**Background**

Hospitals and care homes move linen, meals and waste in stainless containers that staff push between wards. They need a driverless container transport vehicle that fetches a container, carries it clear of the floor, sets it down, and talks to staff on the way. We expect to build 20 a year. We are a small special-vehicle builder with our own welding, machining and assembly. Suppliers nearby cast, mould, form, extrude, print, cut and coat metals and plastics, and make electronics.

**Goals**

- Carry 100 kg. Containers leave 640 mm between their legs and 430 mm under their floor.
- Raise the container at least 40 mm off the floor within 10 s, with no gap that traps fingers.
- Drive at 1 m/s on the level, and climb 5% ramps loaded, wet or dry.
- Cross 30 mm lift gaps and 10 mm door sills, also from a standstill.
- Turn round within a 1.5 m circle.
- Run 10 hours on a charge.
- See people all round at shin height and stop by itself (ISO 3691-4).
- Offer a screen and buttons 900 to 1,450 mm above the floor.
- Let staff push a dead vehicle aside.

**Constraints**

- At most 1,250 mm long, 1,650 mm high and 175 kg empty.
- Parked empty with brakes set, it keeps all wheels down under a 250 N backward push near its top.
- The site's dock charges at 48 V and 7.5 A. Two sprung fingers, 50 N each, stand 256 and 292 mm above the floor, 138 mm left of centre. A flat battery must charge too.
- Surfaces are wiped daily with disinfectant.
- Batteries are changed without dismantling lift or drives.
- Cost aim: EUR 30,000 for parts per vehicle, and EUR 20,000 for all tooling.

The designer's answer:

## What the container dictates

The vehicle backs in between the legs. At 580 mm wide it has 30 mm to spare on each side. The lowered deck with its mat is 406.5 mm high, 23.5 mm under the container. An 80 mm stroke then lifts the legs 56.5 mm.

Whatever carries the screen must stay ahead of the load. The head leans back 23 degrees, so its top rear corner lies about 254 mm behind its upright face. On the base's front edge it would hang over the deck. I set the face 145 mm ahead of the base, which leaves about 50 mm between corner and deck. The foot curls back under like a J and ends above the scanners' plane.

## Layout choices

| Question | Chosen | Alternative, and why it loses |
|---|---|---|
| Steering | Two driven wheels on a middle axle, four casters | One steered wheel at an end, with fixed wheels at the other, can't turn the vehicle about its middle |
| Keeping wheels down | Rockers, each with a drive wheel and a rear caster | Sprung drive wheels, all casters on the frame: front casters lift at 214 N |
| Lift | Four screws, one belt | A scissor at 10 degrees needs 1.1 kN / tan 10° = 6.2 kN, and fills the electronics bay |
| Battery | Four lead blocks | Lithium costs more, and 25 kg less ballast lets the front lift at about 222 N |
| Large covers | Thermoformed | Injection tools would use up the tooling budget |

The farthest corner is 651 mm from the axle's middle, so it turns within 1.30 m.

## Staying down when pushed

Empty, the vehicle weighs an estimated 1,490 N, centred 27 mm ahead of the axle. Sprung drive wheels that press down with 780 N would lift the front casters at (1,490 x 0.390 - 780 x 0.363) / 1.395 = 214 N.

With rockers the body stands on the front casters and two pins, 245 mm behind the axle and 170 mm high. Its weight, about 1,198 N, acts 298 mm ahead of the pins. Two light springs work against it with 33 N each, 380 mm ahead. The front lifts at (357 - 25) / (1.395 - 0.170) = 271 N.

The drive wheel is 245 mm ahead of the pin and the caster's swivel 118 mm behind it, so the drive wheels take about a third of the pin load, empty or loaded. Buffers end the travel at 4 degrees each way.

## Pulling, holding and lifting

| Axis | Needed | Available |
|---|---|---|
| Drive wheel | 5% slope, 252 kg, rolling drag and 0.3 m/s²: 236 N, or 12 N m per wheel | 33 N m rated, from a 400 W motor and 28:1 gearbox |
| Wheel brakes | 124 N to hold on 5% | 2 x 1 N m x 28 / 0.1 m = 560 N |
| Lift | About 1.1 kN with the table: 1.9 N m at the screws | About 6 N m, from 120 W through 20:1 |

At 3,000 rpm the 200 mm wheels give 1.12 m/s. The gearbox carries the wheel on its own bearings, and its motor, brake and encoder ride on the 12.7 mm arm. Loaded, the tyres stop it in about 0.30 m on a dry floor. Down a wet 5% ramp, (218 + 37 - 124) / 252 = 0.52 m/s² makes that 1.2 m, which the scanners' field must cover.

The lift's Tr16 x 4 screws turn at 150 rpm, so the deck rises at 10 mm/s. Their lead angle is 5.2 degrees against a friction angle near 9, so the threads hold the load, with a brake behind them. Each screw has a double-row bearing. Two 25 mm posts take side loads and carry the stops. All six seats are faced and bored in one set-up of the welded frame, so screws and posts stand parallel. The table's holes let each tube shift 0.8 mm before it is tightened.

Sheet guards close the gap under the raised deck. A safety edge under its rim reverses the lift when pressed.

## The console's frame

A 250 N push at 1,395 mm bends each upright with 79 N m at its screw holes, 760 mm up. There the drilled tube has a section modulus of about 2,180 mm³, so it sees 36 MPa. Welded 6063 is good for about 65 MPa. Two 9.53 mm necks carry the load into steel cheeks. The console hangs on pins while it is shimmed and bolted.

## Materials and processes at 20 a year

| Pieces | Material | Process, and what it asks |
|---|---|---|
| Frame plates, beams, cheeks, arms | S235 | Laser-cut, welded, powder-coated; flat parts in few thicknesses |
| Cross bars | S235 | Sawn, tapped |
| Rear caster shelves | S355 | Laser-cut; S235 would be near yield at a sill |
| Pivot pins, guide posts | C45 | Turned |
| Housings, lift tubes, rims, spring seats | 6061-T6 | Turned |
| Lift table | 6061-T6 | Laser-cut, screw recesses milled |
| Console tubes and necks | 6061-T6; uprights 6063-T6 | Sawn, laser-cut or bent; TIG-welded |
| Guards, cover brackets, tail ribs, inner plates | 5052-H32 | Laser-cut, bent where needed |
| Straps, tail brackets, shims | S235, zinc-plated | Laser-cut, bent where needed |
| Console front, side covers, skirts, deck cover | ABS V0 | Thermoformed; at least 3 degrees of draft |
| Front and tail covers, console back | ABS V0 | Sheet bent hot over forms |
| Camera hood | PA12 | Printed in powder, painted |
| Contact block; contacts | Acetal; copper | Laser-cut, drilled |

Tooling cost shapes the covers. One tool makes both side covers and one makes all four skirts, since each piece fits the opposite hand when turned. That leaves four thermoforming tools in all.

ABS grows more than the metal under it. The deck cover therefore slides in radial slots with 1.65 mm of room each way. A 30 K rise shifts it about 0.8 mm against the table at the corner screws.

Wheel drives, casters, lead screws, bearings, belt, scanners, computers and controllers are bought.

## Power, sight and cables

Four 12 V, 30 Ah blocks hold 1.44 kWh, low in the frame. The dock itself feeds the charge relay's coil, so a flat battery charges.

Two 270-degree scanners in opposite corners look through the slot between skirts and covers, 186 mm up. A safety controller reads them, the stop buttons and the wheel encoders.

The slot runs on past the drive wheels. Side covers that came down over them in one piece would hide a wedge up to about 100 mm wide along half a flank. Instead a flat aluminium guard, bonded to each skirt's end, covers the tyre below the slot; for a new tyre it is cut loose and bonded on again. The wheel itself still blocks some of the view. The scanner's axis lies 54 mm inside the skin, and its line past the hub cap runs out 41.7 mm in 374 mm. By the flank's end, 870 mm on, that makes 97 mm, so a strip up to 97 - 54 = 43 mm wide stays hidden.

Leads run in three slotted ducts, with slack loops to arms and table. The console's leads part at one plug. Two Bowden cables run from the wheel brakes to a handle at the tail, so a dead vehicle rolls.

## Assembly and service

1. Weld, machine and coat the frame. Fit front casters, pins and the complete rockers.
2. Fit scanners, electronics, lift and skirts, then the console.
3. Fit the tail controls, the end covers and the table. Tighten the table's screws with it down.
4. Fit side covers and deck cover. Raise the batteries from below on two floors, six screws each.

## Check against the brief

| Target | Verdict |
|---|---|
| 100 kg; 640 and 430 mm openings | Fits, 30 mm per side and 23.5 mm above; load to be tested |
| 40 mm lift in 10 s | Met by calculation: 56.5 mm; the full stroke takes 8 s |
| No finger traps | Guarded under the deck; to be tested. Not above it: the 23.5 mm to the container closes as the deck rises, and needs a safety edge on the upper rim too |
| 1 m/s | Met by calculation: 1.12 m/s |
| 5% ramp | Dry: met by calculation. Wet: 780 N x 0.28 = 218 N of grip holds a steady climb (161 N), not a start at 0.3 m/s². On ramps its computer must therefore limit a start to 0.15 m/s², which isn't in the model yet and takes 161 + 252 x 0.15 = 199 N. The 9% left rests on an estimated friction: the tyres must be tested wet, and get a grippier tread if they slip |
| 30 mm gap | A caster sinks 1.8 mm; to be tested |
| 10 mm sill from a standstill | Missed: about 5 mm on a dry floor, by estimate. It needs a run-up or a ramp strip. A person in its way can stop it at any sill. Question to the buyer: may strips be laid at all those on its routes? |
| 1.5 m turning circle | Met: 1.30 m |
| 10 hours | 1,440 x 0.8 / 115 W = 10.0 h, with no reserve; to be tested. Blocks worn to 80% of their capacity give 8.0 h, so they must be larger or the mean draw lower |
| Sight all round | By calculation all but a strip up to 43 mm wide in each drive wheel's shadow, less than a shin's width; that, and what a container's legs hide, has to be tested |
| ISO 3691-4 | To be tested, fingers in the slot beside the tyres included |
| Screen and buttons | Met: about 1,080 to 1,290 mm, within 900 to 1,450 |
| Talking to staff | Two loudspeakers and a microphone in the console; to be tried on a ward |
| Pushing it dead | Brakes release by hand; effort to be tested |
| Length, height | Met: 1,115 and 1,490 mm, of 1,250 and 1,650 allowed |
| 175 kg | About 150 kg (1,490 N) without cables, estimated; to be weighed |
| 250 N push backward | 271 N by calculation, only 8% over on estimated weights; to be tested, with ballast over the axle if it falls short |
| Dock | Contacts lie at the given places; charging to be tested |
| Disinfectant | ABS to be tested |
| Battery change | Met: from below, on stands; lift and drives stay in |
| Cost | Not costed, so neither aim is shown; quotes must be gathered before release. Lead batteries, shared forming tools and flat-cut parts serve it |

The rockers' high pins favour the backward push. Pushed forward, a first wheel lifts at about 210 N. The brief sets its limit for the backward push. Pushed sideways at the top, the vehicle slews at about 140 N, because the console stands so far ahead of the axle. Both stay open: the buyer must say which forward and sideways pushes count, and ballast over the axle has to be worked out for them.

design.py (build123d, millimetres) builds the pieces and their assembly, and ends with product, the parts list, where each made piece names the folder of its shop programs. Its other words: bodies: what moves as one, the first standing still; joins: how the copies of a body hold; joints: a tree, each at 0 in the pose drawn; stops: copies that meet at the end of a range; couples: gears, screws, belts and cables; rolls: how it runs on the floor; springs: their two ends; cables: drawn only; order: each copy with the way it comes from, and how far; show: about six seconds of the product at work; along: threaded on before the wire is fixed; carries: the load of its use; yearly: how many are made in a year; spec: the ratings, loads, sizes and flows of such a product; drives: what moves each axis; tools: tool points with their payload. Part 1 of 4:

FILE: design.py
import functools
import math
import re

from build123d import *


# ---------------------------------------------------------------- the skin
WALL = 3
DRAFT = 3
BASE_X, BASE_Y, BASE_TOP = 290, 480, 382
CORNER_R, SHOULDER_R, HEM_R = 95, 60, 22
COVER_BOTTOM = 205
COVER_SEAM = 196  # the side covers end here, so that they draw from their tool
TONGUE_TOP, TONGUE_BOTTOM, TONGUE_Z, TONGUE_R = 116, 112, 170, 14  # keeps the covers' hem from rolling in over the wheels
ARCH_R = 74
OPENING_FRONT, OPENING_REAR = -306, 389  # the lift's opening under the deck
FRONT_COVER_BOTTOM = 284
SKIRT_X, SKIRT_Y, SKIRT_R, SKIRT_END = 287, 480, 85, 122
SKIRT_BOTTOM, SKIRT_TOP, SKIRT_EDGE_R, SKIRT_EDGE_ANGLE = 42, 172, 20, 60
DECK_W, DECK_FRONT, DECK_REAR, DECK_TOP, DECK_RIM, DECK_R, DECK_EDGE_R = 456, -320, 425, 405, 9, 20, 6
MAT_W, MAT_L, T_MAT = 400, 705, 1.5  # the deck's non-slip facing
CONSOLE_W, CONSOLE_T, CONSOLE_Y, CONSOLE_EDGE_R, CONSOLE_CORNER_R = 381, 68, -625, 10, 16
KNEE_Z, KNEE_R, LEAN, HEAD_LENGTH = 995, 200, 23, 490
CURL_Z, CURL = 500, [(750, 12), 6, (175, 52), 32]  # the J at the console's foot: bends (radius, angle) and straights
SCREEN_W, SCREEN_H, SCREEN_S = 338, 184, 224  # _S: measured up the leaning head from the knee
SEAM_S, SEAM_W, SEAM_DEPTH, HOOD_SEAM_Z = 320, 3.2, 1, 1422  # the joint lines over the screen and round the hood's cap
BUTTON_S, BUTTON_PITCH, BUTTON_FIRST, BUTTON_COUNT, STOP_X, BUTTON_HOLE = 104, 43, -142, 6, 126, 22.3
SPEAKER_X, SPEAKER_Z, GRILLE_D = 112, 908, 72
MIC_Z, MIC_D, MIC_HOLE = 930, 20, 16.3
WINDOW_W, WINDOW_H, WINDOW_Z = 52, 76, 850
HOOD_Y, HOOD_R, HOOD_BOTTOM, HOOD_TOP, DOME_R, DOME_Z, ANTENNA_Y = -482, 86, 1333, 1448, 50, 1343, -470
T_GRILLE, T_WINDOW = 0.76, 2
AXLE_Z, WHEEL_D = 100, 200

SIDES = (1, -1)  # left, right
FLIP = Rot(180, 0, 0)
LOW = (Align.CENTER, Align.CENTER, Align.MIN)


def sin(a):
    return math.sin(math.radians(a))


def cos(a):
    return math.cos(math.radians(a))


def tan(a):
    return math.tan(math.radians(a))


def pairs(x, y):
    """The four corners of a centred hole pattern."""
    return [(i * x, j * y) for i in (-1, 1) for j in (-1, 1)]


def ring(d, count, first=0):
    """Places on a pitch circle."""
    return [(d / 2 * cos(first + 360 * k / count), d / 2 * sin(first + 360 * k / count)) for k in range(count)]


def walk(start, heading, steps):
    """The edges of a path of straights (a length) and bends (radius, angle; positive to the left)."""
    at, edges = Vector(*start), []
    for step in steps:
        way = Vector(cos(heading), sin(heading))
        if isinstance(step, tuple):
            radius, angle = step
            chord = Vector(cos(heading + angle / 2), sin(heading + angle / 2)) * (2 * radius * abs(sin(angle / 2)))
            edges.append(Edge.make_tangent_arc(at, way, at + chord))
            at, heading = at + chord, heading + angle
        else:
            edges.append(Edge.make_line(at, at + way * step))
            at = at + way * step
    return edges


def beside(steps, offset):
    """The steps of the path that runs offset to the left."""
    return [(s[0] - math.copysign(1, s[1]) * offset, s[1]) if isinstance(s, tuple) else s for s in steps]


def band(start, heading, steps, near, far):
    """The face between two paths, near and far to the left of the given one."""
    a, b = (walk((start[0] - d * sin(heading), start[1] + d * cos(heading)), heading, beside(steps, d)) for d in (near, far))
    face = Face(Wire([*a, Edge.make_line(a[-1] @ 1, b[-1] @ 1), *b, Edge.make_line(a[0] @ 0, b[0] @ 0)]))
    return face if face.normal_at().Z > 0 else -face


def rounded(*corners):
    """A polygon whose corners (x, y) or (x, y, radius) are rounded."""
    with BuildSketch(mode=Mode.PRIVATE) as shape:
        Polygon(*[c[:2] for c in corners], align=None)
        for c in corners:
            if len(c) > 2:
                fillet(shape.vertices().sort_by_distance((*c[:2], 0))[0], c[2])
    face = shape.face()
    return face if face.normal_at().Z > 0 else -face


def angle_path(foot, leg, t, outer_r=None):
    """A bent angle (start, heading, steps, thickness): its foot lies on z = 0, the back of its leg on x = 0."""
    r = outer_r or 2 * t
    return (-foot, 0), 0, [foot - r, (r, 90), leg - r], t


def bent(path, width):
    """A strip that follows a path in x and z."""
    start, heading, steps, t = path
    with BuildPart(mode=Mode.PRIVATE) as strip:
        with BuildSketch(Plane.XZ):
            add(band(start, heading, steps, 0, t))
        extrude(amount=width / 2, both=True)
    return strip.part


def turned(profile):
    """A solid of revolution about z from corners (diameter, z)."""
    with BuildPart(mode=Mode.PRIVATE) as body:
        with BuildSketch(Plane.XZ):
            add(rounded(*[(d / 2, *rest) for d, *rest in profile]))
        revolve(axis=Axis.Z)
    return body.part


def drilled(d, places, z0, z1, sink=0):
    """Holes along z from the mouth at z0 to z1, with a 90 degree countersink of diameter sink."""
    way = math.copysign(1, z1 - z0)
    mouth = [(sink, z0), (d, z0 + way * (sink - d) / 2)] if sink else [(d, z0)]
    hole = turned([(0, z0), *mouth, (d, z1), (0, z1)])
    return [Pos(*at) * hole for at in places]


def blind(d, pitch, places, z0, thread, depth):
    """Blind tapped holes along z from z0: the thread, the tap drill and its point."""
    core, way = d - pitch, math.copysign(1, depth)
    hole = turned([(0, z0), (d, z0), (d, z0 + thread), (core, z0 + thread), (core, z0 + depth), (0, z0 + depth + way * 0.3 * core)])
    return [Pos(*at) * hole for at in places]


# The console's pieces are drawn on its leaning head: x across, y up the slope from the knee, z out of the face.
HEAD = Plane((0, CONSOLE_Y, KNEE_Z), x_dir=(1, 0, 0), z_dir=(0, -cos(LEAN), sin(LEAN))).location
CHEST = Plane((0, CONSOLE_Y, 0), x_dir=(1, 0, 0), z_dir=(0, -1, 0)).location  # the upright face: y is the height
CHEST_ON_HEAD = HEAD.inverse() * CHEST
KNEE_RUN = KNEE_R * tan(LEAN / 2)
SPINE = [(KNEE_R, LEAN), KNEE_Z - KNEE_RUN - CURL_Z, *CURL]  # the front face from the knee down


def console_body(inset, depth, run_on=0):
    """The console as a solid, inset from its skin and depth deep."""
    half = CONSOLE_W / 2 - inset
    with BuildPart(mode=Mode.PRIVATE) as body:
        with BuildSketch(Plane.XY.offset(-inset)):
            RectangleRounded(2 * half, 2 * (HEAD_LENGTH - inset), CONSOLE_CORNER_R - inset)
        extrude(amount=inset - depth, taper=-DRAFT)
        fillet(body.edges().group_by(Axis.Z)[-1], CONSOLE_EDGE_R - inset)
        split(bisect_by=Plane.XZ.offset(-KNEE_RUN), keep=Keep.BOTTOM)
        section = body.faces().sort_by(Axis.Y)[0]
        steps = [*SPINE[:-1], SPINE[-1] + run_on]
        for step, edge in zip(steps, walk((KNEE_RUN, 0), 180, steps)):
            edge = Plane.YZ * edge
            if isinstance(step, tuple):
                hinge = Axis(edge.arc_center, (1, 0, 0))
                revolve(section, hinge, step[1])
                section = section.rotate(hinge, step[1])
            else:
                extrude(section, step, dir=edge % 0)
                section = section.moved(Pos(edge @ 1 - edge @ 0))
    return body.part


DOME = Pos(0, HOOD_Y, DOME_Z)
DOME_S = (HEAD.inverse() * DOME).position.Y
HOOD_SCREWS = [(-75, 420), (75, 420), (0, 462)]
BUTTONS = [(BUTTON_FIRST + k * BUTTON_PITCH, BUTTON_S) for k in range(BUTTON_COUNT)]
CUT_R = 3.5  # inside corners left by the router


def head_openings():
    """Screen, buttons and the dome camera's way into the console."""
    with BuildSketch(mode=Mode.PRIVATE) as openings:
        with Locations((0, SCREEN_S)):
            RectangleRounded(SCREEN_W, SCREEN_H, CUT_R)
        with Locations(*BUTTONS, (STOP_X, BUTTON_S)):
            Circle(BUTTON_HOLE / 2)
        r = DOME_R + 0.5
        add(Face(Wire(walk((-r, DOME_S), -90, [(r, 180), 40, (20, 90), 2 * r - 40, (20, 90), 40]))))
    return openings.sketch


def chest_openings():
    """Loudspeakers, microphone and the 3D camera's window."""
    with BuildSketch(mode=Mode.PRIVATE) as openings:
        with Locations(*[(s * SPEAKER_X, SPEAKER_Z) for s in SIDES]):
            Circle(GRILLE_D / 2)
        with Locations((0, MIC_Z)):
            Circle(MIC_HOLE / 2)
        with Locations((0, WINDOW_Z)):
            RectangleRounded(WINDOW_W, WINDOW_H, 6)
    return openings.sketch


def make_console_front():
    with BuildPart() as shell:
        add(console_body(0, CONSOLE_T))
        add(console_body(WALL, CONSOLE_T + 2), mode=Mode.SUBTRACT)
        split(bisect_by=Plane.XY.offset(round(shell.part.bounding_box().min.Z) + 5))
        extrude(head_openings(), -2 * WALL, dir=(0, 0, 1), mode=Mode.SUBTRACT)
        extrude(CHEST_ON_HEAD * chest_openings(), -2 * WALL, dir=Plane(CHEST_ON_HEAD).z_dir, mode=Mode.SUBTRACT)
        add(drilled(4.5, HOOD_SCREWS, 0, -WALL), mode=Mode.SUBTRACT)
        with Locations((0, SEAM_S)):
            Box(CONSOLE_W, SEAM_W, 2 * SEAM_DEPTH, mode=Mode.SUBTRACT)
    return shell.part


def make_grille():
    """A perforated disc, bonded behind the loudspeaker's opening."""
    with BuildPart() as grille:
        with BuildSketch():
            Circle(GRILLE_D / 2 + 5)
            with Locations((0, 0), *[at for k in range(1, 7) for at in ring(11 * k, 6 * k)]):
                Circle(1.75, mode=Mode.SUBTRACT)
        extrude(amount=T_GRILLE)
    return grille.part


def make_sensor_window():
    with BuildPart() as pane:
        with BuildSketch():
            RectangleRounded(WINDOW_W + 14, WINDOW_H + 14, 8)
        extrude(amount=T_WINDOW)
    return pane.part


def hood_body(inset):
    """The hood as a solid about the dome's axis: round in front, running straight back into the console."""
    low, top, r = HOOD_BOTTOM - DOME_Z + inset, HOOD_TOP - DOME_Z - inset, HOOD_R - inset
    half = rounded((0, low), (r - 21 + 0.7 * inset, low, 8 - inset), (r - 3, low + 17 - inset / 2, 12 - inset),
                   (r, top - 28 + inset / 2, 16 - inset), (r - 40 + 0.7 * inset, top, 30 - inset), (0, top))
    with BuildPart(mode=Mode.PRIVATE) as body:
        with BuildSketch(Plane.XZ):
            add(half)
        revolve(axis=Axis((0, 0, 0), (0, 0, -1)), revolution_arc=180)
        extrude(body.faces().sort_by(Axis.Y)[-1], HOOD_R, dir=(0, 1, 0))
    return body.part


DOME_SCREWS = [(56 * cos(a), 56 * sin(a)) for a in (-25, -90, -155)]
FACE_ON_HOOD = Plane(DOME.inverse() * HEAD)


def make_camera_hood():
    with BuildPart() as hood:
        with BuildSketch(FACE_ON_HOOD):  # back wall and insert bosses
            with Locations((0, 490)):
                Rectangle(2 * HOOD_R, 90)
        extrude(amount=WALL)
        with BuildSketch(FACE_ON_HOOD):
            with Locations(*HOOD_SCREWS):
                RectangleRounded(22, 12, 5)
        extrude(amount=12)
        add(hood_body(WALL / 2), mode=Mode.INTERSECT)
        add(hood_body(0) - hood_body(WALL))
        with BuildPart(mode=Mode.SUBTRACT):
            with Locations((0, 0, HOOD_SEAM_Z - DOME_Z)):
                Box(3 * HOOD_R, 3 * HOOD_R, SEAM_W / 2, align=LOW)
            add(hood_body(SEAM_DEPTH), mode=Mode.SUBTRACT)
        split(bisect_by=FACE_ON_HOOD)
        add([FACE_ON_HOOD * h for h in drilled(5, HOOD_SCREWS, 0, 9)], mode=Mode.SUBTRACT)
        low, top = HOOD_BOTTOM - DOME_Z, HOOD_TOP - DOME_Z
        with BuildSketch(Plane.XY.offset(low)):
            with Locations((0, 20)):
                SlotCenterToCenter(40, 2 * DOME_R + 0.6, rotation=90)
        extrude(amount=WALL, mode=Mode.SUBTRACT)
        add(drilled(3.4, DOME_SCREWS, low, low + WALL, sink=6.8), mode=Mode.SUBTRACT)
        add(drilled(16.4, [(0, ANTENNA_Y - HOOD_Y)], top, top - WALL), mode=Mode.SUBTRACT)
    return hood.part


def tongue_corners(grow, top):
    """The short tongue formed over the wheel and cut off at the scanners' slot, seen from the side, from its front top corner round to the rear one."""
    slope = (TONGUE_TOP - TONGUE_BOTTOM) / (COVER_BOTTOM - TONGUE_Z)
    half = lambda z: TONGUE_BOTTOM + (z - TONGUE_Z) * slope + grow * math.hypot(1, slope)
    low = TONGUE_Z - grow
    return [(-half(top), top), (-half(low), low, 18 + grow), (half(low), low, 18 + grow), (half(top), top)]


def side_body(inset, inner_x):
    """The left side cover as a solid, inset from its skin and cut off at inner_x. It is drawn from its tool along x."""
    spread = (BASE_X - COVER_SEAM) * tan(DRAFT)
    face, depth = Plane.YZ.offset(BASE_X - inset), 170
    top, hem, end = BASE_TOP - spread - inset, COVER_BOTTOM - 5 + inset, BASE_Y - spread - inset
    with BuildPart(mode=Mode.PRIVATE) as tongue:
        with BuildSketch(face):
            add(rounded(*tongue_corners(3 - inset, 280)))
        extrude(amount=-depth)
        draft([f for f in tongue.faces() if abs(f.normal_at().X) < 0.5], face, DRAFT)
        fillet(tongue.edges().group_by(Axis.X)[-1].sort_by(Axis.Z)[:-1], TONGUE_R - inset)
    with BuildPart(mode=Mode.PRIVATE) as body:
        with BuildSketch(face):
            with Locations((0, (top + hem) / 2)):
                Rectangle(2 * end, top - hem)
        extrude(amount=-depth)
        draft([f for f in body.faces() if abs(f.normal_at().X) < 0.5], face, DRAFT)
        fillet(body.edges().group_by(Axis.X)[-1].filter_by(Axis.Z), CORNER_R - inset)
        for level, radius in ((-1, SHOULDER_R), (0, HEM_R)):
            fillet([e for e in body.faces().sort_by(Axis.Z)[level].edges() if e.center().X > BASE_X - depth + 1], radius - inset)
        add(tongue.part)
        split(bisect_by=Plane.YZ.offset(inner_x))
    return body.part


def make_side_cover():
    """The router leaves all above the scanners' slot."""
    with BuildPart() as shell:
        add(side_body(0, COVER_SEAM))
        add(side_body(WALL, COVER_SEAM - 2), mode=Mode.SUBTRACT)
        split(bisect_by=Plane.XY.offset(COVER_BOTTOM))
    return shell.part


def make_wheel_guard():
    """Bonded to the outside of a skirt's end, it covers the tyre below the scanners' slot. x points away from the axle, and y is the height."""
    low, end = SKIRT_BOTTOM + 6, SKIRT_END + 24
    with BuildPart() as guard:
        with BuildSketch() as outline:
            add(rounded((46, low), (112, low), (end, 62), (end, 152), (112, SKIRT_TOP), (46, SKIRT_TOP)))
            with Locations((0, AXLE_Z)):
                Circle(ARCH_R, mode=Mode.SUBTRACT)
            fillet(outline.vertices(), 4)
        extrude(amount=T_GUARD / 2, both=True)
    return guard.part


SKIRT_FLAT = SKIRT_TOP - SKIRT_BOTTOM - 2 * SKIRT_EDGE_R * sin(SKIRT_EDGE_ANGLE)
SKIRT_LEGS = (SKIRT_Y - SKIRT_R - SKIRT_END, SKIRT_X - SKIRT_R - 0.25)  # along the side, and across the end to a seam in its middle


def skirt_section(near, far, run_on=0):
    """A skirt's section between near and far inside its skin; x is outward from the corner's centre."""
    edge = (SKIRT_EDGE_R, SKIRT_EDGE_ANGLE)
    heading, tails = 90 - SKIRT_EDGE_ANGLE, [run_on] * bool(run_on)
    x = SKIRT_R - SKIRT_EDGE_R * (1 - cos(SKIRT_EDGE_ANGLE)) - run_on * cos(heading)
    z = (SKIRT_BOTTOM - SKIRT_TOP) / 2 - run_on * sin(heading)
    return band((x, z), heading, [*tails, edge, SKIRT_FLAT, edge, *tails], near, far)


def round_corner(section, legs):
    """A section carried along a skirt's two legs and round its corner, which points to +y."""
    first, last = (Rot(0, 0, a) * (Plane.XZ * section) for a in (45, 135))
    with BuildPart(mode=Mode.PRIVATE) as body:
        revolve(first, Axis.Z, 90)
        extrude(first, legs[0], dir=(1, -1, 0))
        extrude(last, legs[1], dir=(-1, -1, 0))
    return body.part


def make_skirt():
    """One of four; turned over, it serves the opposite hand."""
    with BuildPart() as skirt:
        add(round_corner(skirt_section(0, WALL, 8), SKIRT_LEGS))
        Box(BASE_Y * 2, BASE_Y * 2, SKIRT_TOP - SKIRT_BOTTOM, mode=Mode.INTERSECT)
    return skirt.part


def deck_body(inset, depth):
    with BuildPart(mode=Mode.PRIVATE) as body:
        with BuildSketch(Plane.XY.offset(-inset)):
            RectangleRounded(DECK_W - 2 * inset, DECK_REAR - DECK_FRONT - 2 * inset, DECK_R - inset)
        extrude(amount=inset - depth, taper=-DRAFT)
        fillet(body.edges().group_by(Axis.Z)[-1], DECK_EDGE_R - inset)
    return body.part


DECK_Y = (DECK_FRONT + DECK_REAR) / 2
DECK_SCREWS = [(s * 207, y) for s in SIDES for y in (-330, 0, 330)]
DECK_SHOULDER, DECK_THREAD_L, DECK_SLOT_W, DECK_SLOT_L = 5, 6, 5.3, 8.3
LOAD_SENSORS, SENSOR_HOLE, SENSOR_RECESS = [(0, -80), (0, 340)], 16, 0.5  # they stand up through the cover, and see the container through the mat
DECK_SENSORS = [(x, y - DECK_Y) for x, y in LOAD_SENSORS]


def deck_slots():
    """They all point at the cover's middle, which stays put while the plastic grows over the table."""
    with BuildSketch(mode=Mode.PRIVATE) as slots:
        with Locations(*[Pos(x, y) * Rot(0, 0, math.degrees(math.atan2(y, x))) for x, y in DECK_SCREWS]):
            SlotOverall(DECK_SLOT_L, DECK_SLOT_W)
    return slots.sketch


def make_deck_cover():
    with BuildPart() as shell:
        add(deck_body(0, DECK_RIM))
        add(deck_body(WALL, DECK_RIM + 2), mode=Mode.SUBTRACT)
        extrude(deck_slots(), -WALL, dir=(0, 0, 1), mode=Mode.SUBTRACT)
        add(drilled(SENSOR_HOLE, DECK_SENSORS, 0, -WALL), mode=Mode.SUBTRACT)
    return shell.part


def make_deck_mat():
    """Grips the container's floor: rubber on steel holds 0.6 g, and the brakes stop the loaded vehicle at 0.21 g."""
    with BuildPart() as mat:
        with BuildSketch():
            RectangleRounded(MAT_W, MAT_L, 12)
        extrude(amount=T_MAT)
    return mat.part


# The front and tail covers are drawn with x pointing away from the axle.
END_COVER_W = 2 * COVER_SEAM - 2
SHOULDER = (SHOULDER_R - WALL, -90)
FRONT_COVER = ((-OPENING_FRONT, BASE_TOP - WALL), 0, [BASE_Y + OPENING_FRONT - SHOULDER_R, SHOULDER, BASE_TOP - SHOULDER_R - FRONT_COVER_BOTTOM], WALL)
TAIL_COVER = ((OPENING_REAR, BASE_TOP - WALL), 0, [BASE_Y - OPENING_REAR - SHOULDER_R, SHOULDER, 104, (24, -29)], WALL)
TAIL_Z, FAN_PITCH, TAIL_UNIT_X, TAIL_UNIT_W, CONTROLS_H, CONTACTS_H = 274, 71.5, 138, 92, 84, 72  # controls on the right, contacts on the left
TAIL = Plane((0, BASE_Y, TAIL_Z), x_dir=(-1, 0, 0), z_dir=(0, 1, 0)).location


def make_front_cover():
    with BuildPart() as cover:
        add(bent(FRONT_COVER, END_COVER_W))
    return cover.part


def make_tail_cover():
    with BuildPart() as cover:
        add(bent(TAIL_COVER, END_COVER_W))
        with BuildSketch(Plane(Rot(0, 0, -90) * TAIL)):
            for k in range(-4, 5):  # fan slots
                with Locations((0, 8 * k)):
                    SlotOverall(round(2 * math.sqrt(38 ** 2 - (8 * k) ** 2)), 4.5)
            with Locations(*pairs(FAN_PITCH / 2, FAN_PITCH / 2)):
                Circle(2.25)
            for side, height in zip(SIDES, (CONTROLS_H, CONTACTS_H)):  # controls and contacts stand on the frame, free of the cover
                with Locations((side * TAIL_UNIT_X, 0)):
                    RectangleRounded(TAIL_UNIT_W + 2, height + 2, 6)
        extrude(amount=-WALL, mode=Mode.SUBTRACT)
    return cover.part


# ---------------------------------------------------------------- the welded frame
T_GUARD, T_SHEET, T_BRACKET, T_PLATE, T_BEAM, T_ARM = 1.52, 3.04, 4.76, 6.35, 9.53, 12.7
FRAME_X, FRAME_END, FRAME_BOTTOM = 180, 300, 43
FRAME_OUT = FRAME_X + T_PLATE
CASTER_H, CASTER_Y, CASTER_D, CASTER_TRAIL = 150, 360, 125, 32
FRONT_CASTER_X, REAR_CASTER_X = 168, 155  # as far out as they can swivel inside the skirts and the arms
REAR_CASTER_Y = 363  # they swing with the arms, midway between the battery floor and the skirts
CASTER_BOLTS = pairs(30, 40)  # the usual 80 x 60 caster plate
CASTER_STUDS = [(s * FRONT_CASTER_X + x, CASTER_Y + y) for s in SIDES for x, y in CASTER_BOLTS]
FLOOR = CASTER_H + T_PLATE
BAY_END = 254  # the battery bays end, and the caster plates begin
BATTERY_Y, BAY_L, BAR = 154, 170, 12.7
BEAM_Z = 212
BEAM_TOP = BEAM_Z + T_BEAM
FRONT_BEAM_Y = (-306, -215)
PIVOT_Y, PIVOT_Z, PIVOT_D, PIVOT_SCREWS = 245, 170, 20, ring(44, 4)
BUFFER_X, BUFFER_Y = 203, (-180, 322)  # over each arm's nose and tail
STRAP_Y, STRAP_SCREW_Z = 180, 196
SKIRT_FOOT, SKIRT_SCREW, SKIRT_LUG_Y, SKIRT_LUG_X = 38, 26, 305, 50
SPINE_X, CARRIER_IN_X, CARRIER_IN_Y, CARRIER_SCREWS = 102, 222, 427, [(-88, 446), (88, 446)]
STRUT_X, STRUT_Y = 80, (336, 380)  # the tail plate's struts end short of the rear scanner's view
SCANNER_X, SCANNER_Y, SCANNER_Z, SCANNER_W, SCANNER_BACK, SCANNER_H, SCANNER_PLATE_W = 236, 390, 158, 80, 44, 95, 72
SCANNER_SCREWS = [(x, z) for x in (-25, 25) for z in (75, 89)]  # across, and above the scanner's tip
CHEEK_X, CHEEK_FRONT, CHEEK_TOP = 70, -400, 378  # the cheeks prop the front cover
NECK_BOLTS = [(y, z) for y in (-384, -328) for z in (292, 362)]
NECK_BOTTOM, NECK_REAR, NECK_PIN_D, T_SHIM = 210, -312, 10, 0.91
NECK_PINS = [(-368, NECK_BOTTOM - NECK_PIN_D / 2), (-324, 240)]  # the console hangs on these until it is bolted
LIFT_X, LIFT_FRONT, LIFT_REAR, STROKE = 125, -255, 265, 80
LIFT_SCREWS = [(s * LIFT_X, y) for y in (LIFT_FRONT, LIFT_REAR) for s in SIDES]
POST_FRONT = LIFT_FRONT + 10  # set back from the belt's front run
POSTS = [(0, POST_FRONT), (0, LIFT_REAR)]
SEAT_DEPTH, HOUSING_SEAT, HOUSING_PILOT, POST_SEAT, POST_PILOT = 0.5, 69, 40, 36, 14
LIFT_Z = BEAM_TOP - SEAT_DEPTH
HOUSING_SCREWS, MOTOR_SCREWS = ring(56, 4, 45), pairs(19, 19)
LIFT_MOTOR_Y, IDLERS, IDLER_D, IDLER_THROW = 350, [(48, 309), (-48, 309)], 50, 4
IDLER_TURN = 45  # with the belt taut each eccentric stands across its pull, in the middle of its throw
IDLER_SCREWS = [(x - s * IDLER_THROW * sin(IDLER_TURN), y + IDLER_THROW * cos(IDLER_TURN)) for s, (x, y) in zip(SIDES, IDLERS)]
DUCT_X, DUCT_FRONT, DUCT_REAR, DUCT_SCREW_Y = 170, -232, 242, (-224, 234)
TAIL_END, CONTROLS_Y, CONTACTS_Y, TAIL_FOOT, TAIL_FOOT_SCREWS = 466, 453, 476, 52, [(-27, -32), (-27, 32)]
COVER_SCREW_X, TAIL_SCREW_X, FRONT_SCREWS = 170, 66, [(-35, -297), (35, -297)]
COVER_FOOT = BASE_X - WALL - COVER_SCREW_X + 10
TAIL_SCREWS = [(s * TAIL_SCREW_X, y) for s in SIDES for y in (346, 376)]
COVER_BRACKET_W, OUTRIGGER_X = 44, 275  # the beams reach out under the side covers' brackets
SWITCH_X, SWITCH_SCREWS = 48, [(20, -9), (20, 9)]


def holes(d, places):
    """Round holes in the sketch being drawn."""
    return [Pos(*at) * Face(Wire.make_circle(d / 2)) for at in places]


def around(centres, pattern):
    return [(a + x, b + y) for a, b in centres for x, y in pattern]


def make_frame_wall():
    """x runs along the robot and y is the height."""
    with BuildPart() as wall:
        with BuildSketch():
            half = [(BAY_END, FRAME_BOTTOM, 2), (BAY_END, FLOOR), (FRAME_END, FLOOR), (FRAME_END, BEAM_Z)]
            add(rounded(*half, *[(-y, *rest) for y, *rest in half[::-1]]))
            with Locations((0, AXLE_Z - 35)):  # the motor swings in this arch
                SlotCenterToCenter(100, 104, rotation=90, mode=Mode.SUBTRACT)
            with Locations((-120, 105)):
                RectangleRounded(64, 80, 20, mode=Mode.SUBTRACT)
            with Locations(*[(s * STRAP_Y, STRAP_SCREW_Z) for s in SIDES]):
                SlotCenterToCenter(4, 6.6, rotation=90, mode=Mode.SUBTRACT)
            add(holes(16.3, [(PIVOT_Y, PIVOT_Z)]), mode=Mode.SUBTRACT)
            add(holes(6, around([(PIVOT_Y, PIVOT_Z)], PIVOT_SCREWS)), mode=Mode.SUBTRACT)
        extrude(amount=T_PLATE)
    return wall.part


def mirrored(half):
    """A rounded outline from the corners of its half at +x."""
    return rounded(*half, *[(-x, *rest) for x, *rest in half[::-1]])


PLATE_X, PLATE_Y, PLATE_R = SKIRT_X - 15, SKIRT_Y - 15, SKIRT_R - 15
SKIRT_SIDE_SCREWS = [(s * (SKIRT_X - WALL - SKIRT_SCREW), SKIRT_LUG_Y) for s in SIDES]
SKIRT_END_SCREWS = [(s * SKIRT_LUG_X, SKIRT_Y - WALL - SKIRT_SCREW) for s in SIDES]


def make_caster_plate():
    """Carries the front casters, the front skirts and the cheeks; y points forward."""
    with BuildPart() as plate:
        with BuildSketch():
            add(mirrored([(PLATE_X, BAY_END, 6), (PLATE_X, PLATE_Y, PLATE_R)]))
            add(holes(8, CASTER_STUDS), mode=Mode.SUBTRACT)
            add(holes(6, SKIRT_SIDE_SCREWS + SKIRT_END_SCREWS), mode=Mode.SUBTRACT)
        extrude(amount=T_PLATE)
    return plate.part


def make_tail_plate():
    """Ties the walls' ends, and reaches back between the rear casters to the skirts. Its outer welds lie under the walls' edges, clear of the pivot pins."""
    side = FRAME_OUT - 4
    with BuildPart() as plate:
        with BuildSketch():
            add(mirrored([(side, BAY_END, 2), (side, FRAME_END, 2), (SPINE_X, FRAME_END, 6), (SPINE_X, PLATE_Y, 6)]))
            with Locations((0, 345)):  # the lift motor hangs through this window
                RectangleRounded(90, 130, 30, mode=Mode.SUBTRACT)
            add(holes(6, SKIRT_END_SCREWS + CARRIER_SCREWS), mode=Mode.SUBTRACT)
        extrude(amount=T_PLATE)
    return plate.part


def make_tail_strut():
    """Hangs the tail plate's free end from the rear beam; x runs along the robot and y is the height."""
    with BuildPart() as strut:
        with BuildSketch():
            with Locations((STRUT_Y[0], FLOOR)):
                Rectangle(STRUT_Y[1] - STRUT_Y[0], BEAM_Z - FLOOR, align=Align.MIN)
        extrude(amount=T_PLATE)
    return strut.part


def make_skirt_carrier():
    """Screwed under the tail plate once the arms are on their pins; it reaches round them to the rear skirts' sides."""
    front = SKIRT_LUG_Y - 32
    with BuildPart() as carrier:
        with BuildSketch():
            add(mirrored([(CARRIER_IN_X, CARRIER_IN_Y, 25), (CARRIER_IN_X, front, 6), (PLATE_X, front, 6), (PLATE_X, PLATE_Y, PLATE_R)]))
            add(holes(6, SKIRT_SIDE_SCREWS), mode=Mode.SUBTRACT)
            add(holes(6.6, CARRIER_SCREWS), mode=Mode.SUBTRACT)
            add(holes(8, SKIRT_END_SCREWS), mode=Mode.SUBTRACT)
        extrude(amount=T_PLATE)
    return carrier.part


BAR_Y = [s * (BAY_L + BAR) / 2 for s in SIDES]  # from the middle of a bay
BAR_SCREWS = [(x, 0) for x in (-140, 0, 140)]
FLOOR_SCREWS = around([(0, y) for y in BAR_Y], BAR_SCREWS)


def make_cross_bar():
    with BuildPart() as bar:
        Box(2 * FRAME_X, BAR, BAR, align=LOW)
        add(drilled(6, BAR_SCREWS, 0, BAR), mode=Mode.SUBTRACT)
    return bar.part


def make_battery_floor():
    """Screwed to the cross bars from below; with the robot on stands it comes down with its two batteries. z points down."""
    with BuildPart() as floor:
        with BuildSketch():
            RectangleRounded(2 * FRAME_OUT, BAY_L + 2 * BAR + 8, 6)
            add(holes(50, [(-90, 0), (90, 0)]), mode=Mode.SUBTRACT)  # drains and air
        extrude(amount=T_BRACKET)
        add(drilled(6.6, FLOOR_SCREWS, T_BRACKET, 0, sink=13.7), mode=Mode.SUBTRACT)
    return floor.part


def beam_seats(end):
    """Housings and post of the front (0) or rear (1) beam: place, seat and pilot hole. All six are faced and bored in one set-up of the welded frame."""
    return [*[(at, HOUSING_SEAT, HOUSING_PILOT) for at in LIFT_SCREWS[2 * end:2 * end + 2]], (POSTS[end], POST_SEAT, POST_PILOT)]


def seat_cuts(end):
    return [cut for at, seat, pilot in beam_seats(end) for cut in drilled(seat, [at], T_BEAM, T_BEAM - SEAT_DEPTH) + drilled(pilot, [at], 0, T_BEAM)]


def beam_holes(end):
    """Tapped for the housings, the side covers and the cable ducts."""
    screws = LIFT_SCREWS[2 * end:2 * end + 2]
    return [*holes(5, around(screws, HOUSING_SCREWS)), *holes(6, [(s * COVER_SCREW_X, screws[0][1]) for s in SIDES]),
            *holes(4, [(s * DUCT_X, DUCT_SCREW_Y[end]) for s in SIDES])]


def outrigger(y):
    near, far = y - COVER_BRACKET_W / 2, y + COVER_BRACKET_W / 2
    return [(FRAME_OUT + 6, near, 5), (OUTRIGGER_X, near, 5), (OUTRIGGER_X, far, 5), (FRAME_OUT + 6, far, 5)]


def behind_scanner(across, back, end=1):
    """A place on the left, measured from a scanner's axis in the rear (1) or front (-1) corner: across its back, and toward the vehicle's middle."""
    return SCANNER_X + (across - back) * cos(45), end * (SCANNER_Y - (across + back) * sin(45))


HORN = SCANNER_PLATE_W / 2 + 6  # half the width of the beams under the scanner plates


def make_front_beam():
    with BuildPart() as beam:
        with BuildSketch():
            half = [(FRAME_OUT + 6, FRONT_BEAM_Y[0], 5), *outrigger(LIFT_FRONT), (FRAME_OUT + 6, FRONT_BEAM_Y[1], 5)]
            horn = [(120, FRONT_BEAM_Y[0], 12), (*behind_scanner(-HORN, SCANNER_BACK + 16, -1), 5), (*behind_scanner(-HORN, SCANNER_BACK + 0.5, -1), 3),
                    (*behind_scanner(HORN, SCANNER_BACK + 0.5, -1), 3), (FRAME_OUT + 16, half[1][1], 5)]
            add(rounded(*horn, *half[2:], *[(-x, *rest) for x, *rest in half[::-1]]))
            add(beam_holes(0), mode=Mode.SUBTRACT)
            add(holes(6, FRONT_SCREWS), mode=Mode.SUBTRACT)
            add(holes(5, around([(SWITCH_X, POST_FRONT)], SWITCH_SCREWS)), mode=Mode.SUBTRACT)
        extrude(amount=T_BEAM)
        add(seat_cuts(0), mode=Mode.SUBTRACT)
    return beam.part


TAIL_BRACKETS = [Pos(s * TAIL_UNIT_X, y, BEAM_TOP) * Rot(0, 0, 90) for s, y in zip(SIDES, (CONTACTS_Y, CONTROLS_Y))]


def make_rear_beam():
    """Reaches back to the tail, for the buffers, the scanner, the controls and the charging contacts."""
    side = TAIL_UNIT_X + TAIL_UNIT_W / 2 + 2
    corner = behind_scanner(-HORN, SCANNER_BACK + 0.5)
    with BuildPart() as beam:
        with BuildSketch():
            add(mirrored([(FRAME_OUT + 6, LIFT_REAR - 40, 5), *outrigger(LIFT_REAR)[:3], (BUFFER_X + 16, LIFT_REAR + COVER_BRACKET_W / 2, 5),
                          (BUFFER_X + 16, BUFFER_Y[1] - 8, 5), (*behind_scanner(HORN, SCANNER_BACK + 0.5), 3), corner,
                          (side, corner[1] + side - corner[0], 5), (side, TAIL_END, 5)]))
            with Locations((-122, 352), (122, 352)):  # for cables
                RectangleRounded(52, 76, 14, mode=Mode.SUBTRACT)
            with Locations((0, 424)):
                RectangleRounded(70, 52, 14, mode=Mode.SUBTRACT)
            add(beam_holes(1), mode=Mode.SUBTRACT)
            add(holes(24.4, [(0, LIFT_MOTOR_Y)]) + holes(6.6, around([(0, LIFT_MOTOR_Y)], MOTOR_SCREWS)), mode=Mode.SUBTRACT)
            add(holes(8, IDLER_SCREWS), mode=Mode.SUBTRACT)
            add(holes(13, SKIRT_END_SCREWS), mode=Mode.SUBTRACT)  # for a driver
            add(holes(6, TAIL_SCREWS + [(s * BUFFER_X, BUFFER_Y[1]) for s in SIDES]), mode=Mode.SUBTRACT)
            add(holes(6, [tuple((at * Pos(*screw)).position)[:2] for at in TAIL_BRACKETS for screw in TAIL_FOOT_SCREWS]), mode=Mode.SUBTRACT)
        extrude(amount=T_BEAM)
        add(seat_cuts(1), mode=Mode.SUBTRACT)
    return beam.part


def make_cheek():
    """Carries the console; x runs along the robot and y is the height. Its foot stands back from the front scanner's view."""
    foot = CHEEK_FRONT + 16
    with BuildPart() as cheek:
        with BuildSketch():
            add(rounded((foot, FLOOR), (FRONT_BEAM_Y[0], FLOOR), (FRONT_BEAM_Y[0], CHEEK_TOP, 8), (CHEEK_FRONT, CHEEK_TOP, 8), (CHEEK_FRONT, 250, 20),
                        (foot, 215, 20)))
            add(holes(10, NECK_BOLTS), mode=Mode.SUBTRACT)
            add(holes(NECK_PIN_D, NECK_PINS), mode=Mode.SUBTRACT)
        extrude(amount=T_BEAM)
    return cheek.part


def make_neck_shim():
    """Drops in between neck and cheek, onto the upper pin; the fitter picks its thickness."""
    low = NECK_PINS[1][1] + NECK_PIN_D / 2
    with BuildPart() as shim:
        with BuildSketch():
            add(rounded((CHEEK_FRONT, low, 8), (NECK_REAR, low, 4), (NECK_REAR, CHEEK_TOP, 8), (CHEEK_FRONT, CHEEK_TOP, 8)))
            add(holes(12, NECK_BOLTS), mode=Mode.SUBTRACT)
        extrude(amount=T_SHIM)
    return shim.part


def make_scanner_plate():
    """y is the height above the scanner's tip; the slots level the scan plane."""
    half, foot, top = SCANNER_PLATE_W / 2, BEAM_TOP - SCANNER_Z, SCANNER_H + 6
    with BuildPart() as plate:
        with BuildSketch():
            add(mirrored([(half, foot), (half, top, 6)]))
            with Locations(*SCANNER_SCREWS):
                SlotCenterToCenter(2, 5.5, rotation=90, mode=Mode.SUBTRACT)
        extrude(amount=T_PLATE)
    return plate.part


# ---------------------------------------------------------------- running gear
# Each arm is a rocker with the drive wheel ahead of its pin and a rear caster behind it, so all six wheels stay down and share the load:
# the drive wheels bear about a third of the weight, empty or loaded, and can rise or fall 20 mm between the casters.
# The body stands on the front casters and these pins, which lie so far back and so high that it stays level when the console is pushed astern.
ARM_X, ARM_SWING = 197, 4
ARM_OUT = ARM_X + T_ARM
GEAR_SCREWS, DRIVE_MOTOR_SCREWS, BRAKE_SCREWS, ENCODER_SCREWS = ring(112, 6), ring(78, 4, 45), ring(56, 3, 90), ring(54, 2)
WHEEL_BOLTS, CAP_SCREWS = ring(96, 6), ring(160, 3, 90)
BOSS_D, BOSS_L, BUSH_D, BUSH_L, BUSH_FLANGE = 36, 50, 23, 20, 1.5
# 0.8 N/mm: the spring presses the arm's nose down with 33 N, which keeps the drive wheel's grip where the floor is twisted.
SPRING_X, SPRING_Y, SPRING_D, SPRING_WIRE, SPRING_COILS, SPRING_FREE, SPRING_L = 222, -135, 45, 3, 14, 141, 100
NOSE_TOP, NOSE_H, SEAT_T, SPRING_LUG_Z = 72, 24, 5, 197
SPRING_Z = NOSE_TOP + T_PLATE + SEAT_T
BUFFER_D, BUFFER_H, ARM_END, ARM_EYE_R, CASTER_SHELF_L, T_CASTER_SHELF = 25, 15, REAR_CASTER_Y + 2, 70, 102, T_BEAM
BUFFER_RISE = [(abs(y - PIVOT_Y) + BUFFER_D / 2) * tan(ARM_SWING) for y in BUFFER_Y]
BUFFER_Z = (PIVOT_Z + (NOSE_TOP - PIVOT_Z) / cos(ARM_SWING) + BUFFER_RISE[0] + BUFFER_H, BEAM_Z)
TAIL_TOP = PIVOT_Z + (BEAM_Z - BUFFER_H - BUFFER_RISE[1] - PIVOT_Z) * cos(ARM_SWING)
HUB_FACE, RIM_WEB, RIM_D, RIM_FROM, RIM_TO, TYRE_FROM, TYRE_W = 48, 9, 170, 11, 65, 15, 50  # outward from the arm


def make_spring_lug():
    with BuildPart() as lug:
        with BuildSketch():
            add(rounded((FRAME_OUT - SPRING_X, -25), (18, -25, 12), (18, 25, 12), (FRAME_OUT - SPRING_X, 25)))
            Circle(5, mode=Mode.SUBTRACT)
        extrude(amount=T_BEAM)
    return lug.part


def make_buffer_lug():
    with BuildPart() as lug:
        with BuildSketch():
            add(rounded((FRAME_OUT - BUFFER_X, -15), (14, -15, 8), (14, 15, 8), (FRAME_OUT - BUFFER_X, 15)))
            Circle(3, mode=Mode.SUBTRACT)
        extrude(amount=T_BEAM)
    return lug.part


def make_spring_arm():
    """x runs along the robot and y is the height. It climbs to its pin, and the tail passes over the rear caster's sweep."""
    nose, under, tail = BUFFER_Y[0] - 18, NOSE_TOP - NOSE_H, CASTER_H - 16
    with BuildPart() as arm:
        with BuildSketch() as outline:
            add(rounded((nose, under, 8), (0, under), (PIVOT_Y, tail, 80), (ARM_END, tail, 6), (ARM_END, FLOOR + 8, 6), (BUFFER_Y[1] + 20, TAIL_TOP, 4),
                        (BUFFER_Y[1] - 26, TAIL_TOP, 40), (PIVOT_Y - 5, PIVOT_Z + 30, 80), (0, AXLE_Z + 20), (-40, NOSE_TOP), (nose, NOSE_TOP, 3)))
            with Locations((0, AXLE_Z)):
                Circle(ARM_EYE_R)
            fillet([v for v in outline.vertices() if abs(math.hypot(v.X, v.Y - AXLE_Z) - ARM_EYE_R) < 0.01], 12)
            add(holes(90.3, [(0, AXLE_Z)]), mode=Mode.SUBTRACT)
            add(holes(9, around([(0, AXLE_Z)], GEAR_SCREWS)), mode=Mode.SUBTRACT)
            add(holes(BOSS_D - 1.7, [(PIVOT_Y, PIVOT_Z)]), mode=Mode.SUBTRACT)
        extrude(amount=T_ARM)
    return arm.part


def make_caster_shelf():
    """MAG-welded to the inside of the arm's tail, bevelled and right through: a fillet above, and flush below, where the caster's plate lies.
    x points outward from the caster's swivel."""
    half, edge = CASTER_SHELF_L / 2, ARM_X - REAR_CASTER_X
    with BuildPart() as shelf:
        with BuildSketch():
            add(rounded((-edge, -half, 8), (edge, -half, 2), (edge, half, 2), (-edge, half, 8)))
            add(holes(8, CASTER_BOLTS), mode=Mode.SUBTRACT)
        extrude(amount=T_CASTER_SHELF)
    return shelf.part


ARM_BOSS = [(BUSH_D + 1, 0), (BOSS_D - 3, 0), (BOSS_D - 2, 0.5), (BOSS_D - 2, T_ARM), (BOSS_D, T_ARM), (BOSS_D, BOSS_L - 1), (BOSS_D - 2, BOSS_L),
            (BUSH_D + 1, BOSS_L), (BUSH_D, BOSS_L - 0.5), (BUSH_D, 0.5)]


def make_arm_boss():
    with BuildPart() as boss:
        add(turned(ARM_BOSS))
    return boss.part


def make_spring_shelf():
    with BuildPart() as shelf:
        with BuildSketch():
            add(rounded((ARM_X - SPRING_X - 4, -23, 3), (23, -23, 15), (23, 23, 15), (ARM_X - SPRING_X - 4, 23, 3)))
            Circle(5.15, mode=Mode.SUBTRACT)
        extrude(amount=T_PLATE)
    return shelf.part


PIN_FLANGE = ARM_X - BUSH_FLANGE - FRAME_OUT
PIN_GROOVE = (PIN_FLANGE + BOSS_L + 2 * BUSH_FLANGE + 0.15, 1.3, 19)  # from, width, diameter: DIN 471 for 20
PIN_END = PIN_GROOVE[0] + 5
PIVOT_PIN = [(0, -5), (15, -5), (16, -4.5), (16, 0), (59, 0), (60, 0.5), (60, PIN_FLANGE - 0.5), (59, PIN_FLANGE), (PIVOT_D - 0.04, PIN_FLANGE),
             (PIVOT_D - 0.04, PIN_END - 1), (PIVOT_D - 2.04, PIN_END), (0, PIN_END)]


def groove(at, width, d, other):
    return turned([(d, at), (other, at), (other, at + width), (d, at + width)])


def make_pivot_pin():
    with BuildPart() as pin:
        add(turned(PIVOT_PIN))
        add(groove(*PIN_GROOVE, 24), mode=Mode.SUBTRACT)
        add(drilled(6.6, PIVOT_SCREWS, PIN_FLANGE, 0, sink=13.7), mode=Mode.SUBTRACT)
    return pin.part


SEAT_SPIGOT = SPRING_D - 2 * SPRING_WIRE - 3
SEAT = [(45, 0), (46, 0.5), (46, SEAT_T), (SEAT_SPIGOT, SEAT_T), (SEAT_SPIGOT, SEAT_T + 4), (SEAT_SPIGOT - 8, SEAT_T + 12), (0, SEAT_T + 12)]
LOWER_SEAT = [(0, -6), (9, -6), (10, -5.5), (10, 0), *SEAT]
SEAT_SOCKET = 7
UPPER_SEAT = [(0, SEAT_SOCKET), (10.5, SEAT_SOCKET), (10.5, 0), *SEAT]


def make_lower_seat():
    with BuildPart() as seat:
        add(turned(LOWER_SEAT))
    return seat.part


def make_upper_seat():
    with BuildPart() as seat:
        add(turned(UPPER_SEAT))
    return seat.part


def make_wheel_spring():
    with BuildPart() as spring:
        with BuildSketch():
            Circle(SPRING_D / 2)
            Circle(SPRING_D / 2 - SPRING_WIRE, mode=Mode.SUBTRACT)
        extrude(amount=SPRING_L)
    return spring.part


LIP_D = RIM_D + 5  # the tyre's band lies between this lip and the hub cap
RIM = [(152, RIM_FROM), (LIP_D - 1, RIM_FROM), (LIP_D, RIM_FROM + 0.5), (LIP_D, TYRE_FROM), (RIM_D, TYRE_FROM), (RIM_D, RIM_TO - 1), (RIM_D - 2, RIM_TO),
       (150, RIM_TO),
       (150, HUB_FACE + RIM_WEB), (40.05, HUB_FACE + RIM_WEB), (40.05, HUB_FACE + 0.5), (41.05, HUB_FACE), (150, HUB_FACE), (150, RIM_FROM + 1)]


def make_wheel_rim():
    with BuildPart() as rim:
        add(turned(RIM))
        add(drilled(9, WHEEL_BOLTS, HUB_FACE + RIM_WEB, HUB_FACE), mode=Mode.SUBTRACT)
        add(blind(3, 0.5, CAP_SCREWS, RIM_TO, -9, -11), mode=Mode.SUBTRACT)
    return rim.part

def make_hub_cap():
    with BuildPart() as cap:
        Cylinder(LIP_D / 2, T_SHEET, align=LOW)
        add(drilled(3.4, CAP_SCREWS, T_SHEET, 0, sink=6.8), mode=Mode.SUBTRACT)
    return cap.part


# ---------------------------------------------------------------- the lift; heights count from the seats in the beams
BEARING_D, BEARING_OD, BEARING_W, BEARING_AT = 12, 32, 15.9, -6  # 3201
BEARING_TOP = BEARING_AT + BEARING_W
HOUSING_FLANGE, HOUSING_TOP = 6, 14
HOUSING_GROOVE = (BEARING_TOP, 1.3, 33.7)  # DIN 472 for 32
HOUSING = [(27, -9), (HOUSING_PILOT - 1.04, -9), (HOUSING_PILOT - 0.04, -8.5), (HOUSING_PILOT - 0.04, 0), (67, 0), (68, 0.5),
           (68, HOUSING_FLANGE - 0.5), (67, HOUSING_FLANGE), (42, HOUSING_FLANGE), (42, HOUSING_TOP - 0.5),
           (41, HOUSING_TOP), (BEARING_OD + 1, HOUSING_TOP), (BEARING_OD, HOUSING_TOP - 0.5), (BEARING_OD, BEARING_AT), (27, BEARING_AT)]
PULLEY_TEETH, PULLEY_D, PULLEY_TOP, BELT_AT, BELT_W, BELT_T = 24, 37.05, 40, 22.5, 15, 2.2  # 5M
LEAD, SCREW_D, SCREW_TOP = 4, 16, 151
NUT_Z, NUT_FLANGE, NUT_L, NUT_SCREWS = 265, 10, 27, ring(38, 4, 45)
TABLE_Z = DECK_TOP - WALL - T_PLATE
TUBE_L, TUBE_TOP_SCREWS = TABLE_Z - NUT_Z - NUT_FLANGE, [(-9, 0), (9, 0)]
TUBE_BORE_L = TUBE_L - 16.5
NUT_TUBE = [(0, TUBE_BORE_L), (22.1, TUBE_BORE_L), (22.1, 0.5), (23.1, 0), (45, 0), (46, 0.5), (46, 5.5), (45, 6), (30, 6), (30, TUBE_L - 0.5), (29, TUBE_L),
            (0, TUBE_L)]
POST_D, GUIDE_BUSH_D, GUIDE_BUSH_L, GUIDE_D = 25, 28, 30, 50
POST_FOOT = NUT_Z - LIFT_Z
POST_TOP = POST_FOOT + GUIDE_BUSH_L + STROKE
POST_STUB, POST_RELIEF, TOMMY_Z = -19, (-9, 3, 10.4), 12
POST = [(0, POST_STUB), (10.4, POST_STUB), (12, POST_STUB + 0.8), (12, -6), (POST_PILOT - 1.04, -6), (POST_PILOT - 0.04, -5.5), (POST_PILOT - 0.04, 0),
        (31, 0), (32, 0.5), (32, POST_FOOT - 0.5), (31, POST_FOOT), (POST_D - 0.04, POST_FOOT),
        (POST_D - 0.04, POST_TOP - 1), (POST_D - 2.04, POST_TOP), (0, POST_TOP)]
GUIDE_L, GUIDE_SCREWS = TABLE_Z - NUT_Z, ring(41, 3, 90)
GUIDE_TUBE = [(GUIDE_BUSH_D + 1, 0), (GUIDE_D - 1, 0), (GUIDE_D, 0.5), (GUIDE_D, GUIDE_L - 0.5), (GUIDE_D - 1, GUIDE_L), (33, GUIDE_L), (32, GUIDE_L - 0.5),
              (32, GUIDE_BUSH_L), (GUIDE_BUSH_D, GUIDE_BUSH_L), (GUIDE_BUSH_D, 0.5)]
GUARD_X, GUARD_H, GUARD_FLANGE, GUARD_GAP = COVER_SEAM - 5, 100, 15, 4
GUARD = angle_path(GUARD_FLANGE, GUARD_H, T_GUARD)
GUARD_Y, GUARD_L = (OPENING_FRONT + OPENING_REAR) / 2, OPENING_REAR - OPENING_FRONT - 2 * GUARD_GAP
SIDE_GUARD_SCREWS, END_GUARD_SCREWS = [(-10, y) for y in (-270, -90, 90, 270)], [(-10, y) for y in (-75, 75)]
READER_Y, READER_W, READER_SCREWS = 52, 80, [(-50, 0), (50, 0)]
SENSOR_FACE = T_PLATE + WALL - SENSOR_RECESS  # over the table's underside
SWITCH_Z = (NUT_Z + 3, NUT_Z + STROKE - 3)  # the guide tube's lower edge passes each switch 3 before the stop
TABLE_W, TABLE_L, TABLE_R = DECK_W - 12, DECK_REAR - DECK_FRONT - 12, DECK_R - 6
SIDE_COVER_SCREWS = [(s * COVER_SCREW_X, y) for s in SIDES for y in (LIFT_FRONT, LIFT_REAR)]
FUSE_WINDOWS = [(-108, -155), (104, 165)]


def make_bearing_housing():
    with BuildPart() as housing:
        add(turned(HOUSING))
        add(groove(*HOUSING_GROOVE, 30), mode=Mode.SUBTRACT)
        add(drilled(5.5, HOUSING_SCREWS, HOUSING_FLANGE, 0), mode=Mode.SUBTRACT)
    return housing.part


def make_nut_tube():
    with BuildPart() as tube:
        add(turned(NUT_TUBE))
        add(drilled(4.5, NUT_SCREWS, 6, 0), mode=Mode.SUBTRACT)
        add(blind(5, 0.8, TUBE_TOP_SCREWS, TUBE_L, -11.5, -13.5), mode=Mode.SUBTRACT)
    return tube.part


def make_guide_post():
    with BuildPart() as post:
        add(turned(POST))
        add(groove(*POST_RELIEF, 13), mode=Mode.SUBTRACT)
        add(blind(6, 1, [(0, 0)], POST_TOP, -16, -19), mode=Mode.SUBTRACT)
        with Locations((0, 0, TOMMY_Z)):  # for a tommy bar
            Cylinder(3.25, 40, rotation=(90, 0, 0), mode=Mode.SUBTRACT)
    return post.part


def make_guide_tube():
    with BuildPart() as tube:
        add(turned(GUIDE_TUBE))
        add(blind(5, 0.8, GUIDE_SCREWS, GUIDE_L, -12, -15), mode=Mode.SUBTRACT)
    return tube.part


def make_stop_washer():
    with BuildPart() as washer:
        with BuildSketch():
            Circle(15.5)
            Circle(3.3, mode=Mode.SUBTRACT)
        extrude(amount=T_SHEET)
    return washer.part


SIDE_GUARDS = [Pos(s * GUARD_X, GUARD_Y, TABLE_Z) * Rot(0, 0, 90 - 90 * s) * FLIP for s in SIDES]
END_GUARDS = [Pos(0, GUARD_Y + s * GUARD_L / 2, TABLE_Z) * Rot(0, 0, 90 * s) * FLIP for s in SIDES]
GUARD_SCREWS = [place * Pos(*at, T_GUARD) for places, pattern in ((SIDE_GUARDS, SIDE_GUARD_SCREWS), (END_GUARDS, END_GUARD_SCREWS)) for place in places
                for at in pattern]
TABLE_SCREWS = around(LIFT_SCREWS, TUBE_TOP_SCREWS) + around(POSTS, GUIDE_SCREWS)
TABLE_HOLE, TABLE_RECESS, TABLE_RECESS_DEPTH = 6.6, 11.5, 3  # each tube finds its own place, 0.8 mm either way, before its screws are tightened


def make_lift_table():
    with BuildPart() as table:
        with BuildSketch():
            with Locations((0, DECK_Y)):
                RectangleRounded(TABLE_W, TABLE_L, TABLE_R)
            with Locations(*FUSE_WINDOWS):  # with the deck cover off, fuses and the side covers' screws are in reach
                RectangleRounded(56, 110, 12, mode=Mode.SUBTRACT)
            add(holes(13, SIDE_COVER_SCREWS), mode=Mode.SUBTRACT)
            with Locations((0, READER_Y)):  # the tag reader looks through the plastic
                RectangleRounded(READER_W + 2, READER_W + 2, 4, mode=Mode.SUBTRACT)
            add(holes(4, [tuple(at.position)[:2] for at in GUARD_SCREWS] + around([(0, READER_Y)], READER_SCREWS)), mode=Mode.SUBTRACT)
            add(holes(4, around([(0, DECK_Y)], DECK_SCREWS)), mode=Mode.SUBTRACT)
            add(holes(12, LOAD_SENSORS), mode=Mode.SUBTRACT)
        extrude(amount=T_PLATE)
        add(drilled(TABLE_HOLE, TABLE_SCREWS, T_PLATE, 0), mode=Mode.SUBTRACT)
        add(drilled(TABLE_RECESS, TABLE_SCREWS, T_PLATE, T_PLATE - TABLE_RECESS_DEPTH), mode=Mode.SUBTRACT)
    return table.part


def make_side_guard():
    with BuildPart() as guard:
        add(bent(GUARD, GUARD_L))
        add(drilled(4.5, SIDE_GUARD_SCREWS, 0, T_GUARD), mode=Mode.SUBTRACT)
    return guard.part
